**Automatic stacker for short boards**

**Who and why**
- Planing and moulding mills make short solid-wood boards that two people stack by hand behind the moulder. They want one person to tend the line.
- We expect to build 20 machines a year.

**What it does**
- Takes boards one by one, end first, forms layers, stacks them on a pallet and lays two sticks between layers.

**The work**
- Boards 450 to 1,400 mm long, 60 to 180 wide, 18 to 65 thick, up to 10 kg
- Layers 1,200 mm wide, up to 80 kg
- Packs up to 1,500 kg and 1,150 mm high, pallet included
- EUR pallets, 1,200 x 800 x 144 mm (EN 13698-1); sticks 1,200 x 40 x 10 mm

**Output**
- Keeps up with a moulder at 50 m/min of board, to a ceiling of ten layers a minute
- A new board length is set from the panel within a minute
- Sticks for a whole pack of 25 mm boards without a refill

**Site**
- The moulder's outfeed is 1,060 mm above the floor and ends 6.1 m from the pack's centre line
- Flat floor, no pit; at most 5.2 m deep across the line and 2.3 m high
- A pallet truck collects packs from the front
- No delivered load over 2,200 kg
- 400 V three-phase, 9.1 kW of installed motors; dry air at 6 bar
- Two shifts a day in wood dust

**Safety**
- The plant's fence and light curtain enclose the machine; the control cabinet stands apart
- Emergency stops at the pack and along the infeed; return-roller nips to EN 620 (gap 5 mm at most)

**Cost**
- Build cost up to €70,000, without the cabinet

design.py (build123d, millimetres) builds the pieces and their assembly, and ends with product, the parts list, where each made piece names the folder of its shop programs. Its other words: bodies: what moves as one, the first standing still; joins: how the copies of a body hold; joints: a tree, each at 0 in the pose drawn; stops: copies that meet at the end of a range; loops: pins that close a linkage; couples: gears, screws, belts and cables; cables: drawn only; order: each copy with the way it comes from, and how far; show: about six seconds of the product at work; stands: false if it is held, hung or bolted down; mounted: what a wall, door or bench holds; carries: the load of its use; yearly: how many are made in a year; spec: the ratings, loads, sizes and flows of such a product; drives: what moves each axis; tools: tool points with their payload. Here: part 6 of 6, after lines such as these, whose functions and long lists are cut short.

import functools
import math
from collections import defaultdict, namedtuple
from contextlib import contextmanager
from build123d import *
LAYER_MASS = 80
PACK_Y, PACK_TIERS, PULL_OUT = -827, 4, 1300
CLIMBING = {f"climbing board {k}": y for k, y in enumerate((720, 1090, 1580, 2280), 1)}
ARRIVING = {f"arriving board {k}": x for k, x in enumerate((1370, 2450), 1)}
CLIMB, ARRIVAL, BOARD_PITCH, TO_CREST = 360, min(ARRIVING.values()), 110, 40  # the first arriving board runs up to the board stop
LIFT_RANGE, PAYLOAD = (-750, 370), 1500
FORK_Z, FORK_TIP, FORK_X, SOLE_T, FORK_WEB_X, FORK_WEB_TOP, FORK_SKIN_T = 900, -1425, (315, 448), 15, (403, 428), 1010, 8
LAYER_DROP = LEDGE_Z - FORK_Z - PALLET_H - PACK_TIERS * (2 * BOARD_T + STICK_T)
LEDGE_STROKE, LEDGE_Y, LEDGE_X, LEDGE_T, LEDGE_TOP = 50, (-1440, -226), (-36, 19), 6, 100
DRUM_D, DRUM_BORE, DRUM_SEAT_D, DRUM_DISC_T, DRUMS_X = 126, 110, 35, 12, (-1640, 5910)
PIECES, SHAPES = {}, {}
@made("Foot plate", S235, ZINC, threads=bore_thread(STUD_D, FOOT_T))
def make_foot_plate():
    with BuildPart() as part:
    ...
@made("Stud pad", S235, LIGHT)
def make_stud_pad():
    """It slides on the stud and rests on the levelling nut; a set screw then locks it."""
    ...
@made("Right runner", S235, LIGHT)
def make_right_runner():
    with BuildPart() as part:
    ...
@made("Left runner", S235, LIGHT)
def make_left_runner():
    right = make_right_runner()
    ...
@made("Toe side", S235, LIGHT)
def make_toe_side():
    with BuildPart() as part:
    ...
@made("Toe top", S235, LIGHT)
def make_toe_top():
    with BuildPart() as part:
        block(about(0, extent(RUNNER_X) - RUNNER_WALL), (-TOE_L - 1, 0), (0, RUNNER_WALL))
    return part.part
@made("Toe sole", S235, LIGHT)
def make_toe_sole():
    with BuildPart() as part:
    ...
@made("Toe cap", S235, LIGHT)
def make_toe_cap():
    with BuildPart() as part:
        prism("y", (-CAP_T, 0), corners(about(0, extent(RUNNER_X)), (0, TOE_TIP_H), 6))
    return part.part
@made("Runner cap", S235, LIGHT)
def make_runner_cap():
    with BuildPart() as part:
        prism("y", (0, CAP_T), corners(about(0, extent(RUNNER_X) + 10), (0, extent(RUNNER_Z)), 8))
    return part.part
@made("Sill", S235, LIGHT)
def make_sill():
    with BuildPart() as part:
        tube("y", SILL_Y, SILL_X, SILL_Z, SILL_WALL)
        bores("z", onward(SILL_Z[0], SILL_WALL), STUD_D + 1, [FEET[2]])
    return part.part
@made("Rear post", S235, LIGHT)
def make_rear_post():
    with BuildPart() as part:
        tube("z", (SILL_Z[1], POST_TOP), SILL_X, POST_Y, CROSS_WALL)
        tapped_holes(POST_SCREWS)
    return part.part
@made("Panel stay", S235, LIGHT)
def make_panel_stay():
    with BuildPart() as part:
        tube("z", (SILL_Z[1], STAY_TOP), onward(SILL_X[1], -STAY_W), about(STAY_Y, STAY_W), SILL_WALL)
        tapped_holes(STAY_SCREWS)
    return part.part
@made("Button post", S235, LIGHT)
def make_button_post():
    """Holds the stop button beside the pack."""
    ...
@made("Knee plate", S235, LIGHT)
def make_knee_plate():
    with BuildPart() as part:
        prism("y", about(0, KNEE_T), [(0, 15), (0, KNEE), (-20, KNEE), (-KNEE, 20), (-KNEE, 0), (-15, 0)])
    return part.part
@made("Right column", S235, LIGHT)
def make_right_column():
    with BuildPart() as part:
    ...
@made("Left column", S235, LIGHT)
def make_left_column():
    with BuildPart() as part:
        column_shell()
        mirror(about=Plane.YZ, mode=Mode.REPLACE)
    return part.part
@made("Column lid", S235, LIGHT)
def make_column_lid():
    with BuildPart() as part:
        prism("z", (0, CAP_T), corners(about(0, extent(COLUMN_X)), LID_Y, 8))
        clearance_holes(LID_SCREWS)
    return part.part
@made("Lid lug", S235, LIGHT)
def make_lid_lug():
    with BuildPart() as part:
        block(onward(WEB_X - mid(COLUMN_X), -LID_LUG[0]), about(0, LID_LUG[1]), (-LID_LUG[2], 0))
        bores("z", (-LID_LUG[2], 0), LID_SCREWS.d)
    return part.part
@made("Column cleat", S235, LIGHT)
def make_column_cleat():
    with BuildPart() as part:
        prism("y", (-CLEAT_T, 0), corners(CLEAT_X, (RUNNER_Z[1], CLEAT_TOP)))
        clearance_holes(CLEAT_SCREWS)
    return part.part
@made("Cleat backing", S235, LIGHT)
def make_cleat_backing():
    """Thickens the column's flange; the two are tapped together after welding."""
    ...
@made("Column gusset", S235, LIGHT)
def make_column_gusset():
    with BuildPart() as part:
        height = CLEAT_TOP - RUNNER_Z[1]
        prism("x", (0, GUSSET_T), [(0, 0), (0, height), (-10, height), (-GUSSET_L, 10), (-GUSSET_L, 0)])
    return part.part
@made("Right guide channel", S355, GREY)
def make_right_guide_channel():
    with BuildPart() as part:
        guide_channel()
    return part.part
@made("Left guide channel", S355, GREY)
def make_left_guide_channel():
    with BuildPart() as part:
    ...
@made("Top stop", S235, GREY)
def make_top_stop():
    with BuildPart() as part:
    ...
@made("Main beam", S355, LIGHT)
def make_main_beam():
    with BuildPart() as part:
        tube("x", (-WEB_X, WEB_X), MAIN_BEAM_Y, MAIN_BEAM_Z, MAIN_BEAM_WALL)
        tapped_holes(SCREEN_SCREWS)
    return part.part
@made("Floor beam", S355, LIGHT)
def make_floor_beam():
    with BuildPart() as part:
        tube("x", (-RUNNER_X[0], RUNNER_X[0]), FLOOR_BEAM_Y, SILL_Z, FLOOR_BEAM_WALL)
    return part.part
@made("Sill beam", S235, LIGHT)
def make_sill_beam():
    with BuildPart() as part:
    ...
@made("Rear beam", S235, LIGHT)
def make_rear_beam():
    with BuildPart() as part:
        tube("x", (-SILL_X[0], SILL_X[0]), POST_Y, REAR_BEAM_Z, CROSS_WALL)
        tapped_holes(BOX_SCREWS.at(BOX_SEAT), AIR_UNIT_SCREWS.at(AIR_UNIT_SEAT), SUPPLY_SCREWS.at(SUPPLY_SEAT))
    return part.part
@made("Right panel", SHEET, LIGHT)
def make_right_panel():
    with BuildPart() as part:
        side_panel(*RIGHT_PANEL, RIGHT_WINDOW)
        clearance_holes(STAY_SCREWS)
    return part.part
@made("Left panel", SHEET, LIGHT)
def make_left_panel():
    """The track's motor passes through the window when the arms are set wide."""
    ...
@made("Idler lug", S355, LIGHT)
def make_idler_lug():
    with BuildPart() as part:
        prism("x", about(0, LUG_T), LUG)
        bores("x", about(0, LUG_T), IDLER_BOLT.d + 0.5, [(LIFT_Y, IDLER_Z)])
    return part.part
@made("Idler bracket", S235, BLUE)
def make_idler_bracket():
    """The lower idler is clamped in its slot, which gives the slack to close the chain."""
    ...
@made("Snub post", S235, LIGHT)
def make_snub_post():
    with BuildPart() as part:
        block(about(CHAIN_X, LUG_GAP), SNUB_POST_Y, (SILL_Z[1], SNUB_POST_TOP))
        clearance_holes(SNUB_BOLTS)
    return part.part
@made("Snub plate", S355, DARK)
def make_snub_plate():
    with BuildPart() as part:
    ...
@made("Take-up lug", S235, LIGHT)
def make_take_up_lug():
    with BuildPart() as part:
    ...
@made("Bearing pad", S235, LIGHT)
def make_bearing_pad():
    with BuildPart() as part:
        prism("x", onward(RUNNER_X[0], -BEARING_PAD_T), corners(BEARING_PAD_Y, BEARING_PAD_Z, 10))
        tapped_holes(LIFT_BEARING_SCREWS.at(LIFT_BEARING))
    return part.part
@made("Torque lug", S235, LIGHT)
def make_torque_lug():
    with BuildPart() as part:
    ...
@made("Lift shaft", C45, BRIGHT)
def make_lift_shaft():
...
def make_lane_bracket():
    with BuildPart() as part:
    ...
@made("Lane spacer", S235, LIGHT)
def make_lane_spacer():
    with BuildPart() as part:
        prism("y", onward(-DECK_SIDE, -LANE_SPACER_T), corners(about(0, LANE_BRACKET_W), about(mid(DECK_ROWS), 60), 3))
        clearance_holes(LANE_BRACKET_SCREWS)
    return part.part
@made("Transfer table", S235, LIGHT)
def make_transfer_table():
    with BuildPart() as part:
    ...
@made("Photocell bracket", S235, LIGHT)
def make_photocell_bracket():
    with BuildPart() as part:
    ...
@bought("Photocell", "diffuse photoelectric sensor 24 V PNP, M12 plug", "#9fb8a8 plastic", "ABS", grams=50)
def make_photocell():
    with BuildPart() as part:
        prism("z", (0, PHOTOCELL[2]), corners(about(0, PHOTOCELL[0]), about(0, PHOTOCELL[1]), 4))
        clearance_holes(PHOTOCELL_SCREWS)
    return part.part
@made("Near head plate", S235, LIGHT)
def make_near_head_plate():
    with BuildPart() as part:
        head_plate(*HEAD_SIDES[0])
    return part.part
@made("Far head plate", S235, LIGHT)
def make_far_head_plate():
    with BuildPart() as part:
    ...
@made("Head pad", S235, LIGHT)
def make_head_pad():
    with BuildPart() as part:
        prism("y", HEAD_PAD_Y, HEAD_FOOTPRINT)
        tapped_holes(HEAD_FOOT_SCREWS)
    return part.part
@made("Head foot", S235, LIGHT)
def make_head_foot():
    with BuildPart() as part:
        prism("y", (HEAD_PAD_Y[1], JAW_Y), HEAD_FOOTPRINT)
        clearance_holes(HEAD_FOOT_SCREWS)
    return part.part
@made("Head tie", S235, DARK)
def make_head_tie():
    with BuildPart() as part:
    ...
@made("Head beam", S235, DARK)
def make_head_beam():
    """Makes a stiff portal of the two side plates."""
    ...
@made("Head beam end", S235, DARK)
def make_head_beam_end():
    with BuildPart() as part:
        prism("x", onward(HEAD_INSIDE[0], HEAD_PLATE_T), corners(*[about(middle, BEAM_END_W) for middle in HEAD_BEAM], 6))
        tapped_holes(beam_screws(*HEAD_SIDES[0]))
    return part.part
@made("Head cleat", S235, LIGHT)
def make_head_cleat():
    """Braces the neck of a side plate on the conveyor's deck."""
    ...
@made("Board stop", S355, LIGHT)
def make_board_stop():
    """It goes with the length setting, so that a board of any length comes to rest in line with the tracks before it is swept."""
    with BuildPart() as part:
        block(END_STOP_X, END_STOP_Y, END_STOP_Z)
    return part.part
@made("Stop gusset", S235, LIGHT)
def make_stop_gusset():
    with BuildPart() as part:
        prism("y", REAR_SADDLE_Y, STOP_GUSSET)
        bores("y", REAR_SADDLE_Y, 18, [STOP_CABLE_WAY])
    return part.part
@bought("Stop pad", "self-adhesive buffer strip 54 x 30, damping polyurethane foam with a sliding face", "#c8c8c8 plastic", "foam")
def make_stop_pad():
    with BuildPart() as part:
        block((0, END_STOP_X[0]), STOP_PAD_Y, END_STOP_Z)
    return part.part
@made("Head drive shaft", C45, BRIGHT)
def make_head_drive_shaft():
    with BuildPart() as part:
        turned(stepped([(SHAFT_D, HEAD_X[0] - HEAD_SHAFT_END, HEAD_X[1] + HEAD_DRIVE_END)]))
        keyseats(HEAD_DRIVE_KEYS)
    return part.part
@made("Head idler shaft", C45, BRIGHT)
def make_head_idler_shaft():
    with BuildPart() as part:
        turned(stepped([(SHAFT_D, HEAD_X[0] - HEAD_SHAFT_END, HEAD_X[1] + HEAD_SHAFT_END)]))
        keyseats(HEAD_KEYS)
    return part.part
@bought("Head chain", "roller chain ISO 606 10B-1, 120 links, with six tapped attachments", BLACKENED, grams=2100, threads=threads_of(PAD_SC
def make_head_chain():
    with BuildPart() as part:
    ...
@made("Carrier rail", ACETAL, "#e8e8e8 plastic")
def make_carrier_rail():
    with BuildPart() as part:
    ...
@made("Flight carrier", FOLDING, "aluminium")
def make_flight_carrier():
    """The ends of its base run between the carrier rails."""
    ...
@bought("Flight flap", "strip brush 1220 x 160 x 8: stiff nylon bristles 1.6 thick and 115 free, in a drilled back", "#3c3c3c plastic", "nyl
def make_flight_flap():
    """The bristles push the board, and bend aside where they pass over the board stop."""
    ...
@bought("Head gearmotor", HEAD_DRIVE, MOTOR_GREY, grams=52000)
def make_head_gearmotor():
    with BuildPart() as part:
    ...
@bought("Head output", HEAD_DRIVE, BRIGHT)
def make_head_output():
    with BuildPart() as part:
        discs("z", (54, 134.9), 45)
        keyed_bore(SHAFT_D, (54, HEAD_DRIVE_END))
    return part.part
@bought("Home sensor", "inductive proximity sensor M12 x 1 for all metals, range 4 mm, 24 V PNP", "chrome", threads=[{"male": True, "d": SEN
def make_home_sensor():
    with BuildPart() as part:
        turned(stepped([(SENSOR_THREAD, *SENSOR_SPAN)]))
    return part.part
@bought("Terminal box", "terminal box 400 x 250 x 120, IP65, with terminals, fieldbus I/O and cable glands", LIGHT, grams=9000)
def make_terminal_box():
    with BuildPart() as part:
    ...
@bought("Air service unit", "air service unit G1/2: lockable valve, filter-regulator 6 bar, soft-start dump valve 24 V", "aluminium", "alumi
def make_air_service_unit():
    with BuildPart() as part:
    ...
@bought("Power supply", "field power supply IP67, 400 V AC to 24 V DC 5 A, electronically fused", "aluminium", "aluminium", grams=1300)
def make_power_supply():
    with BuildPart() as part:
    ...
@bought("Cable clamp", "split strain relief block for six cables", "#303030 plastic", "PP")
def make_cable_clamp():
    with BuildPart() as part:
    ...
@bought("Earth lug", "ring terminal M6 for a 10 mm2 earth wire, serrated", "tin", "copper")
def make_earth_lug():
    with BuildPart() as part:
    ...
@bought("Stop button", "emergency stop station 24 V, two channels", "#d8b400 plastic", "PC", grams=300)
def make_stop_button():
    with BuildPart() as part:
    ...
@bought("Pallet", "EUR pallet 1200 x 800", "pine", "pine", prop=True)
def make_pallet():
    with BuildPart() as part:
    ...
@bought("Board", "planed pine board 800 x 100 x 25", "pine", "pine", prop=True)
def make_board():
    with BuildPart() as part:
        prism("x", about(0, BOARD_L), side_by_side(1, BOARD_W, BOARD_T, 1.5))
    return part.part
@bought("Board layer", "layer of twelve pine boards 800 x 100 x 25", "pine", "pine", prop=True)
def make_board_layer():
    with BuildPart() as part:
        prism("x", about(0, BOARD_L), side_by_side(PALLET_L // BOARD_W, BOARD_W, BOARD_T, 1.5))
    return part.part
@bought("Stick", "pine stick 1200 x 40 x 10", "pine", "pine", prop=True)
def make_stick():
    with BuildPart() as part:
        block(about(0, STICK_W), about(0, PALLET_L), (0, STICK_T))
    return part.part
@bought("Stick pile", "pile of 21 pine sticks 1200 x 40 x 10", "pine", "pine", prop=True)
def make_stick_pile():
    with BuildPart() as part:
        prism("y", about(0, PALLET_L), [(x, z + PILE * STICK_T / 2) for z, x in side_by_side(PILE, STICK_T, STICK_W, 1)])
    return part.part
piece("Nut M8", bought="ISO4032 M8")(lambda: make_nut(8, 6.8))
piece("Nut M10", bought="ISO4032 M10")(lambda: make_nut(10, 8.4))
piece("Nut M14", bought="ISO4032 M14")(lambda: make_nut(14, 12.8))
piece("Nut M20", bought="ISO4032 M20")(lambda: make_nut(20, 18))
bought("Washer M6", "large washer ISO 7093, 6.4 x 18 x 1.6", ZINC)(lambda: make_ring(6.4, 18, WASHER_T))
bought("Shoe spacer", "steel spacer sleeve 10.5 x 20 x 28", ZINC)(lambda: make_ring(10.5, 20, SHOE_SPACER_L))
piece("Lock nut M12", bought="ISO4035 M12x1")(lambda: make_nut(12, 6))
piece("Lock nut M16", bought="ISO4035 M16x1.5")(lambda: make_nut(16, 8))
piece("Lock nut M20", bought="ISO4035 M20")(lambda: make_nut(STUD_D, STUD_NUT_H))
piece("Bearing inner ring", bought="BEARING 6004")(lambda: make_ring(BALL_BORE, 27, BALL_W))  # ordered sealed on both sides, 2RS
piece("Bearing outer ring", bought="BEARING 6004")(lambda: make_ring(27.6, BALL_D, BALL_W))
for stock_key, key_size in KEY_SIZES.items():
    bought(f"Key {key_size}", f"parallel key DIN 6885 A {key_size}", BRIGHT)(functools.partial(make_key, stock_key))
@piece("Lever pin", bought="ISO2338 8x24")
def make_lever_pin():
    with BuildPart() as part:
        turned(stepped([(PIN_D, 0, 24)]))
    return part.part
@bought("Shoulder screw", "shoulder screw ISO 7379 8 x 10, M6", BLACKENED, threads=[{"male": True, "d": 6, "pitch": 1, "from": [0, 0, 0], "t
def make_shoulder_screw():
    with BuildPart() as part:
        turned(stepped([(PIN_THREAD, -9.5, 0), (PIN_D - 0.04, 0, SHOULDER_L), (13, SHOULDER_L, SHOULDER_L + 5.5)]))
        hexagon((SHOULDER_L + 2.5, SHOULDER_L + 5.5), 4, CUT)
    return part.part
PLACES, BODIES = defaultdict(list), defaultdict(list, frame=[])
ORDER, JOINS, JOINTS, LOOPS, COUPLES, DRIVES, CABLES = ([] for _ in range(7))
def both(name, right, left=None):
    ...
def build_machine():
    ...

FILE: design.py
def copies(name):
    return [place * SHAPES[name]() for place in PLACES[name]]


if __name__ == "__main__":
    build_machine()
    assembly = Compound(children=[
        *copies("Foot plate"),  # Foot plate
        *copies("Stud pad"),  # Stud pad
        *copies("Right runner"),  # Right runner
        *copies("Left runner"),  # Left runner
        *copies("Toe side"),  # Toe side
        *copies("Toe top"),  # Toe top
        *copies("Toe sole"),  # Toe sole
        *copies("Toe cap"),  # Toe cap
        *copies("Runner cap"),  # Runner cap
        *copies("Sill"),  # Sill
        *copies("Rear post"),  # Rear post
        *copies("Panel stay"),  # Panel stay
        *copies("Button post"),  # Button post
        *copies("Knee plate"),  # Knee plate
        *copies("Right column"),  # Right column
        *copies("Left column"),  # Left column
        *copies("Column lid"),  # Column lid
        *copies("Lid lug"),  # Lid lug
        *copies("Column cleat"),  # Column cleat
        *copies("Cleat backing"),  # Cleat backing
        *copies("Column gusset"),  # Column gusset
        *copies("Right guide channel"),  # Right guide channel
        *copies("Left guide channel"),  # Left guide channel
        *copies("Top stop"),  # Top stop
        *copies("Main beam"),  # Main beam
        *copies("Floor beam"),  # Floor beam
        *copies("Sill beam"),  # Sill beam
        *copies("Rear beam"),  # Rear beam
        *copies("Right panel"),  # Right panel
        *copies("Left panel"),  # Left panel
        *copies("Idler lug"),  # Idler lug
        *copies("Idler bracket"),  # Idler bracket
        *copies("Snub post"),  # Snub post
        *copies("Snub plate"),  # Snub plate
        *copies("Take-up lug"),  # Take-up lug
        *copies("Bearing pad"),  # Bearing pad
        *copies("Torque lug"),  # Torque lug
        *copies("Lift shaft"),  # Lift shaft
        *copies("Carriage beam"),  # Carriage beam
        *copies("Carriage cheek"),  # Carriage cheek
        *copies("Sensor flag"),  # Sensor flag
        *copies("Anchor plate"),  # Anchor plate
        *copies("Anchor link"),  # Anchor link
        *copies("Sleeve plate"),  # Sleeve plate
        *copies("Sleeve back"),  # Sleeve back
        *copies("Fork sole"),  # Fork sole
        *copies("Fork web"),  # Fork web
        *copies("Fork skin"),  # Fork skin
        *copies("Screen apron"),  # Screen apron
        *copies("Screen stile"),  # Screen stile
        *copies("Sensor post"),  # Sensor post
        *copies("Screen mid rail"),  # Screen mid rail
        *copies("Screen low rail"),  # Screen low rail
        *copies("Wire mesh"),  # Wire mesh
        *copies("Lift chain"),  # Lift chain
        *copies("Lift sprocket"),  # Lift sprocket
        *copies("Head sprocket"),  # Head sprocket
        *copies("Drive sprocket"),  # Drive sprocket
        *copies("Idler sprocket"),  # Idler sprocket
        *copies("Idler sleeve"),  # Idler sleeve
        *copies("Roller stub"),  # Roller stub
        *copies("Guide roller"),  # Guide roller
        *copies("Lift gearmotor"),  # Lift gearmotor
        *copies("Lift output"),  # Lift output
        *copies("Lift buffer"),  # Lift buffer
        *copies("Layer stop"),  # Layer stop
        *copies("Limit sensor"),  # Limit sensor
        *copies("Spindle bearing"),  # Spindle bearing
        *copies("Spindle bearing ring"),  # Spindle bearing ring
        *copies("Flange bearing"),  # Flange bearing
        *copies("Flange bearing ring"),  # Flange bearing ring
        *copies("Take-up bearing"),  # Take-up bearing
        *copies("Take-up bearing ring"),  # Take-up bearing ring
        *copies("Lift bearing"),  # Lift bearing
        *copies("Lift bearing ring"),  # Lift bearing ring
        *copies("Profile rail"),  # Profile rail
        *copies("Rail block"),  # Rail block
        *copies("Rail pad"),  # Rail pad
        *copies("Saddle pad"),  # Saddle pad
        *copies("Rail stop"),  # Rail stop
        *copies("Chain shoe"),  # Chain shoe
        *copies("Setting spindle"),  # Setting spindle
        *copies("Spindle nut"),  # Spindle nut
        *copies("Spindle plate"),  # Spindle plate
        *copies("Setting motor plate"),  # Setting motor plate
        *copies("Setting gearmotor"),  # Setting gearmotor
        *copies("Setting output"),  # Setting output
        *copies("Right track beam"),  # Right track beam
        *copies("Left track beam"),  # Left track beam
        *copies("Nut bar"),  # Nut bar
        *copies("Front saddle"),  # Front saddle
        *copies("Rear saddle"),  # Rear saddle
        *copies("Saddle shim"),  # Saddle shim
        *copies("Nut fork"),  # Nut fork
        *copies("Belt bed"),  # Belt bed
        *copies("Bed spacer"),  # Bed spacer
        *copies("Idler plate"),  # Idler plate
        *copies("Idler slide"),  # Idler slide
        *copies("Motor slide"),  # Motor slide
        *copies("Track drive plate"),  # Track drive plate
        *copies("Track idler"),  # Track idler
        *copies("Side idler"),  # Side idler
        *copies("Track axle"),  # Track axle
        *copies("Side axle"),  # Side axle
        *copies("Feed axle"),  # Feed axle
        *copies("Track pulley"),  # Track pulley
        *copies("Side pulley"),  # Side pulley
        *copies("Track belt"),  # Track belt
        *copies("Side belt"),  # Side belt
        *copies("Feed belt"),  # Feed belt
        *copies("Right track gearmotor"),  # Right track gearmotor
        *copies("Left track gearmotor"),  # Left track gearmotor
        *copies("Track output"),  # Track output
        *copies("Right side channel"),  # Right side channel
        *copies("Left side channel"),  # Left side channel
        *copies("Side bed"),  # Side bed
        *copies("Right funnel"),  # Right funnel
        *copies("Left funnel"),  # Left funnel
        *copies("Channel foot"),  # Channel foot
        *copies("Side gearmotor"),  # Side gearmotor
        *copies("Side output"),  # Side output
        *copies("Feed gearmotor"),  # Feed gearmotor
        *copies("Feed output"),  # Feed output
        *copies("Neck plate"),  # Neck plate
        *copies("Neck packer"),  # Neck packer
        *copies("Neck strut"),  # Neck strut
        *copies("Dead plate"),  # Dead plate
        *copies("Feed bed"),  # Feed bed
        *copies("Feed top plate"),  # Feed top plate
        *copies("Hold-down skid"),  # Hold-down skid
        *copies("Photocell tab"),  # Photocell tab
        *copies("Right arm beam"),  # Right arm beam
        *copies("Left arm beam"),  # Left arm beam
        *copies("Tip plate"),  # Tip plate
        *copies("Right cover"),  # Right cover
        *copies("Left cover"),  # Left cover
        *copies("Grommet"),  # Grommet
        *copies("Right ledge"),  # Right ledge
        *copies("Left ledge"),  # Left ledge
        *copies("Right stripper"),  # Right stripper
        *copies("Left stripper"),  # Left stripper
        *copies("Stripper lug"),  # Stripper lug
        *copies("Bush housing"),  # Bush housing
        *copies("Rod coupling"),  # Rod coupling
        *copies("Ledge tab"),  # Ledge tab
        *copies("Bell crank"),  # Bell crank
        *copies("Tie rod"),  # Tie rod
        *copies("Guide rod"),  # Guide rod
        *copies("Guide bush"),  # Guide bush
        *copies("Cylinder plate"),  # Cylinder plate
        *copies("Ledge cylinder"),  # Ledge cylinder
        *copies("Ledge piston"),  # Ledge piston
        *copies("Valve block"),  # Valve block
        *copies("Plain hoop"),  # Plain hoop
        *copies("Bearing hoop"),  # Bearing hoop
        *copies("Hoop web"),  # Hoop web
        *copies("Stick shelf"),  # Stick shelf
        *copies("Outer stick guide"),  # Outer stick guide
        *copies("Inner stick guide"),  # Inner stick guide
        *copies("Stick pusher"),  # Stick pusher
        *copies("Push bar"),  # Push bar
        *copies("Cylinder bracket"),  # Cylinder bracket
        *copies("Push lug"),  # Push lug
        *copies("Pin lug"),  # Pin lug
        *copies("Rock shaft"),  # Rock shaft
        *copies("Rock lever"),  # Rock lever
        *copies("Rock bush"),  # Rock bush
        *copies("Cross pin"),  # Cross pin
        *copies("Stick cylinder"),  # Stick cylinder
        *copies("Stick piston"),  # Stick piston
        *copies("Front deck"),  # Front deck
        *copies("Tail deck"),  # Tail deck
        *copies("Cable duct"),  # Cable duct
        *copies("Splice plate"),  # Splice plate
        *copies("Trestle leg"),  # Trestle leg
        *copies("Trestle web"),  # Trestle web
        *copies("Jack tab"),  # Jack tab
        *copies("Shoe plate"),  # Shoe plate
        *copies("Shoe post"),  # Shoe post
        *copies("Near drum plate"),  # Near drum plate
        *copies("Far drum plate"),  # Far drum plate
        *copies("Tail plate"),  # Tail plate
        *copies("Tension lug"),  # Tension lug
        *copies("Tensioner"),  # Tensioner
        *copies("Drum shell"),  # Drum shell
        *copies("Drum disc"),  # Drum disc
        *copies("Drive drum shaft"),  # Drive drum shaft
        *copies("Tail drum shaft"),  # Tail drum shaft
        *copies("Infeed belt"),  # Infeed belt
        *copies("Infeed gearmotor"),  # Infeed gearmotor
        *copies("Infeed output"),  # Infeed output
        *copies("Infeed chain"),  # Infeed chain
        *copies("Setting chain"),  # Setting chain
        *copies("Guard back"),  # Guard back
        *copies("Guard band"),  # Guard band
        *copies("Guard face"),  # Guard face
        *copies("Guard flange"),  # Guard flange
        *copies("Roller hanger"),  # Roller hanger
        *copies("Return axle"),  # Return axle
        *copies("Return roller"),  # Return roller
        *copies("Nip guard"),  # Nip guard
        *copies("Short fence"),  # Short fence
        *copies("Long fence"),  # Long fence
        *copies("Fence post"),  # Fence post
        *copies("Lane rail"),  # Lane rail
        *copies("Lane arm"),  # Lane arm
        *copies("Lane bracket"),  # Lane bracket
        *copies("Lane spacer"),  # Lane spacer
        *copies("Transfer table"),  # Transfer table
        *copies("Photocell bracket"),  # Photocell bracket
        *copies("Photocell"),  # Photocell
        *copies("Near head plate"),  # Near head plate
        *copies("Far head plate"),  # Far head plate
        *copies("Head pad"),  # Head pad
        *copies("Head foot"),  # Head foot
        *copies("Head tie"),  # Head tie
        *copies("Head beam"),  # Head beam
        *copies("Head beam end"),  # Head beam end
        *copies("Head cleat"),  # Head cleat
        *copies("Board stop"),  # Board stop
        *copies("Stop gusset"),  # Stop gusset
        *copies("Stop pad"),  # Stop pad
        *copies("Head drive shaft"),  # Head drive shaft
        *copies("Head idler shaft"),  # Head idler shaft
        *copies("Head chain"),  # Head chain
        *copies("Carrier rail"),  # Carrier rail
        *copies("Flight carrier"),  # Flight carrier
        *copies("Flight flap"),  # Flight flap
        *copies("Head gearmotor"),  # Head gearmotor
        *copies("Head output"),  # Head output
        *copies("Home sensor"),  # Home sensor
        *copies("Terminal box"),  # Terminal box
        *copies("Air service unit"),  # Air service unit
        *copies("Power supply"),  # Power supply
        *copies("Cable clamp"),  # Cable clamp
        *copies("Earth lug"),  # Earth lug
        *copies("Stop button"),  # Stop button
        *copies("Pallet"),  # Pallet
        *copies("Board"),  # Board
        *copies("Board layer"),  # Board layer
        *copies("Stick"),  # Stick
        *copies("Stick pile"),  # Stick pile
        *copies("Nut M8"),  # Nut M8
        *copies("Nut M10"),  # Nut M10
        *copies("Nut M14"),  # Nut M14
        *copies("Nut M20"),  # Nut M20
        *copies("Washer M6"),  # Washer M6
        *copies("Shoe spacer"),  # Shoe spacer
        *copies("Lock nut M12"),  # Lock nut M12
        *copies("Lock nut M16"),  # Lock nut M16
        *copies("Lock nut M20"),  # Lock nut M20
        *copies("Bearing inner ring"),  # Bearing inner ring
        *copies("Bearing outer ring"),  # Bearing outer ring
        *copies("Key 6x6x32"),  # Key 6x6x32
        *copies("Key 8x7x25"),  # Key 8x7x25
        *copies("Key 18x11x56"),  # Key 18x11x56
        *copies("Key 8x7x50"),  # Key 8x7x50
        *copies("Key 18x11x140"),  # Key 18x11x140
        *copies("Lever pin"),  # Lever pin
        *copies("Shoulder screw"),  # Shoulder screw
        *copies("Bolt M12x30"),  # Bolt M12x30
        *copies("Stud M20x80"),  # Stud M20x80
        *copies("Set screw M8x40"),  # Set screw M8x40
        *copies("Set screw M8x20"),  # Set screw M8x20
        *copies("Bolt M8x16"),  # Bolt M8x16
        *copies("Cap screw M5x45"),  # Cap screw M5x45
        *copies("Bolt M20x110"),  # Bolt M20x110
        *copies("Bolt M16x30"),  # Bolt M16x30
        *copies("Countersunk screw M10x35"),  # Countersunk screw M10x35
        *copies("Set screw M8x10"),  # Set screw M8x10
        *copies("Set screw M6x6"),  # Set screw M6x6
        *copies("Bolt M16x35"),  # Bolt M16x35
        *copies("Bolt M20x40"),  # Bolt M20x40
        *copies("Bolt M8x110"),  # Bolt M8x110
        *copies("Bolt M10x55"),  # Bolt M10x55
        *copies("Cap screw M6x25"),  # Cap screw M6x25
        *copies("Bolt M12x60"),  # Bolt M12x60
        *copies("Bolt M8x25"),  # Bolt M8x25
        *copies("Set screw M6x10"),  # Set screw M6x10
        *copies("Bolt M8x20"),  # Bolt M8x20
        *copies("Bolt M8x70"),  # Bolt M8x70
        *copies("Bolt M10x25"),  # Bolt M10x25
        *copies("Button screw M8x20"),  # Button screw M8x20
        *copies("Cap screw M5x16"),  # Cap screw M5x16
        *copies("Cap screw M5x20"),  # Cap screw M5x20
        *copies("Bolt M6x12"),  # Bolt M6x12
        *copies("Cap screw M8x20"),  # Cap screw M8x20
        *copies("Cap screw M4x10"),  # Cap screw M4x10
        *copies("Cap screw M6x16"),  # Cap screw M6x16
        *copies("Cap screw M4x25"),  # Cap screw M4x25
        *copies("Button screw M6x12"),  # Button screw M6x12
        *copies("Cap screw M8x25"),  # Cap screw M8x25
        *copies("Cap screw M6x30"),  # Cap screw M6x30
        *copies("Bolt M10x60"),  # Bolt M10x60
        *copies("Button screw M5x10"),  # Button screw M5x10
        *copies("Bolt M12x20"),  # Bolt M12x20
        *copies("Bolt M10x120"),  # Bolt M10x120
        *copies("Cap screw M10x20"),  # Cap screw M10x20
        *copies("Bolt M10x90"),  # Bolt M10x90
        *copies("Bolt M8x40"),  # Bolt M8x40
        *copies("Bolt M14x40"),  # Bolt M14x40
        *copies("Button screw M6x25"),  # Button screw M6x25
        *copies("Button screw M6x16"),  # Button screw M6x16
        *copies("Button screw M8x16"),  # Button screw M8x16
        *copies("Bolt M10x20"),  # Bolt M10x20
        *copies("Bolt M12x25"),  # Bolt M12x25
        *copies("Cap screw M6x20"),  # Cap screw M6x20
    ])

product = {
    "name": "Automatic lumber stacker for short boards",
    "yearly": 20,
    "pieces": PIECES,
    "bodies": BODIES,
    "joins": JOINS,  # the welds are MAG fillets, stitched on long seams; screws without a lock nut go in with threadlocker
    "joints": JOINTS,
    "stops": [{"joint": "lift", "at": LIFT_RANGE[0], "between": ["Guide roller-1", "Lift buffer-1"]},
              {"joint": "lift", "at": LIFT_RANGE[1], "between": ["Guide roller-2", "Lift buffer-3"]}],
    "loops": LOOPS,
    "couples": COUPLES,
    "drives": DRIVES,
    "tools": [{"on": "Carriage beam-1", "at": [0, PACK_Y, FORK_Z], "payload_kg": PAYLOAD}],
    # Supplies, from the control cabinet (left out), whose leads end in the terminal box's three keyed sockets, and from the shop:
    #   400 V three-phase, fused at 25 A, through a safety contactor, and a breaker and an inverter for each motor
    #   24 V DC, 5 A, from the power supply beside the terminal box (leads d 8), for the fieldbus I/O, sensors and valves
    #   air, 6 bar, 100 l/min, from the shop's main through the air service unit
    # Earth: a core in every motor's cable, and a wire of 10 mm2 each to a bolt of its own on the frame, the conveyor's deck and each arm, d 6
    # Lift motor (6.5 A, 13 A peak) and brake: 4 kW inverter with brake output, 4G2.5 + 2 x 1, d 13. Its encoder: that inverter's SSI input, d 7
    # Head motor (4.8 A, 10 A peak) and brake: 3 kW inverter with brake output, 4G2.5 + 2 x 1, d 13. Its fan and encoder: contactor and encoder input, d 9
    # Infeed motor (3.4 A) and encoder: 1.5 kW inverter, hybrid 4G1.5, d 11. Setting motor (1.1 A), brake and encoder: 0.37 kW inverter with brake output and SSI input, hybrid 4G1.5, d 10
    # Track motors (1.1 A) and side belt motors (0.8 A): a 0.37 kW inverter each, 4G1.5, d 9
    # Feed belt motors (1.2 A, 3.6 A peak) and encoders: a 0.4 kW servo drive each, hybrid 4G0.75, d 8
    # Dump valve of the air service unit: an output of the safety relay, d 5
    # Valve blocks: fieldbus and 24 V, d 7, and an air hose, d 8, pack top and low sticks (d 5) and the reed switches (d 3)
    # Limit sensors of the lift and the length setting: final limits beyond the encoders' own, two channels each to the safety relay, d 5
    # Stop buttons, on the right column, beside the pack and at three places along the conveyor: two channels to the safety relay, d 6; each cuts all inverters, sets the brakes and dumps the air
    # Chains, flights and forks run open: the plant's fence and light curtain (left out) are wired to the same relay
    "cables": CABLES,
    "order": ORDER,
    "show": [
        {"move": {"infeed": round(360 * ARRIVAL / math.pi / DRUM_D), **dict.fromkeys(ARRIVING, ARRIVAL), **both("track", 410, -410), **both("side belt", 690, -690), **both("feed belt", 860, -860),
                  **dict.fromkeys(CLIMBING, CLIMB), "lift": LAYER_DROP - 20, "layer": LAYER_DROP - 20}, "seconds": 1.6},
        {"move": {"head": -327, **both("ledge", LEDGE_STROKE)}, "seconds": 0.5},
        {"move": {"layer": LAYER_DROP}, "seconds": 0.2},
        {"move": {"lift": 0}, "seconds": 1.4},
        {"move": {**both("ledge", 0), **both("stick pusher", 42), **both("stick", 41)}, "seconds": 0.6},
        {"move": {"lift": -450, "right arm": 65}, "seconds": 4.5},
    ],
    "carries": [{"on": ["Fork sole-1", "Fork sole-2"], "newtons": 9.81 * PAYLOAD}, {"on": ["Right ledge-1", "Left ledge-1"], "newtons": 9.81 * LAYER_MASS}],
    "stands": False,
    "mounted": [f"{name}-{k}" for name in ("Foot plate", "Shoe plate") for k in range(1, 7)],  # anchored to the floor
    "spec": {"grams": 2400000, "volts": 400, "watts": 9100},
}
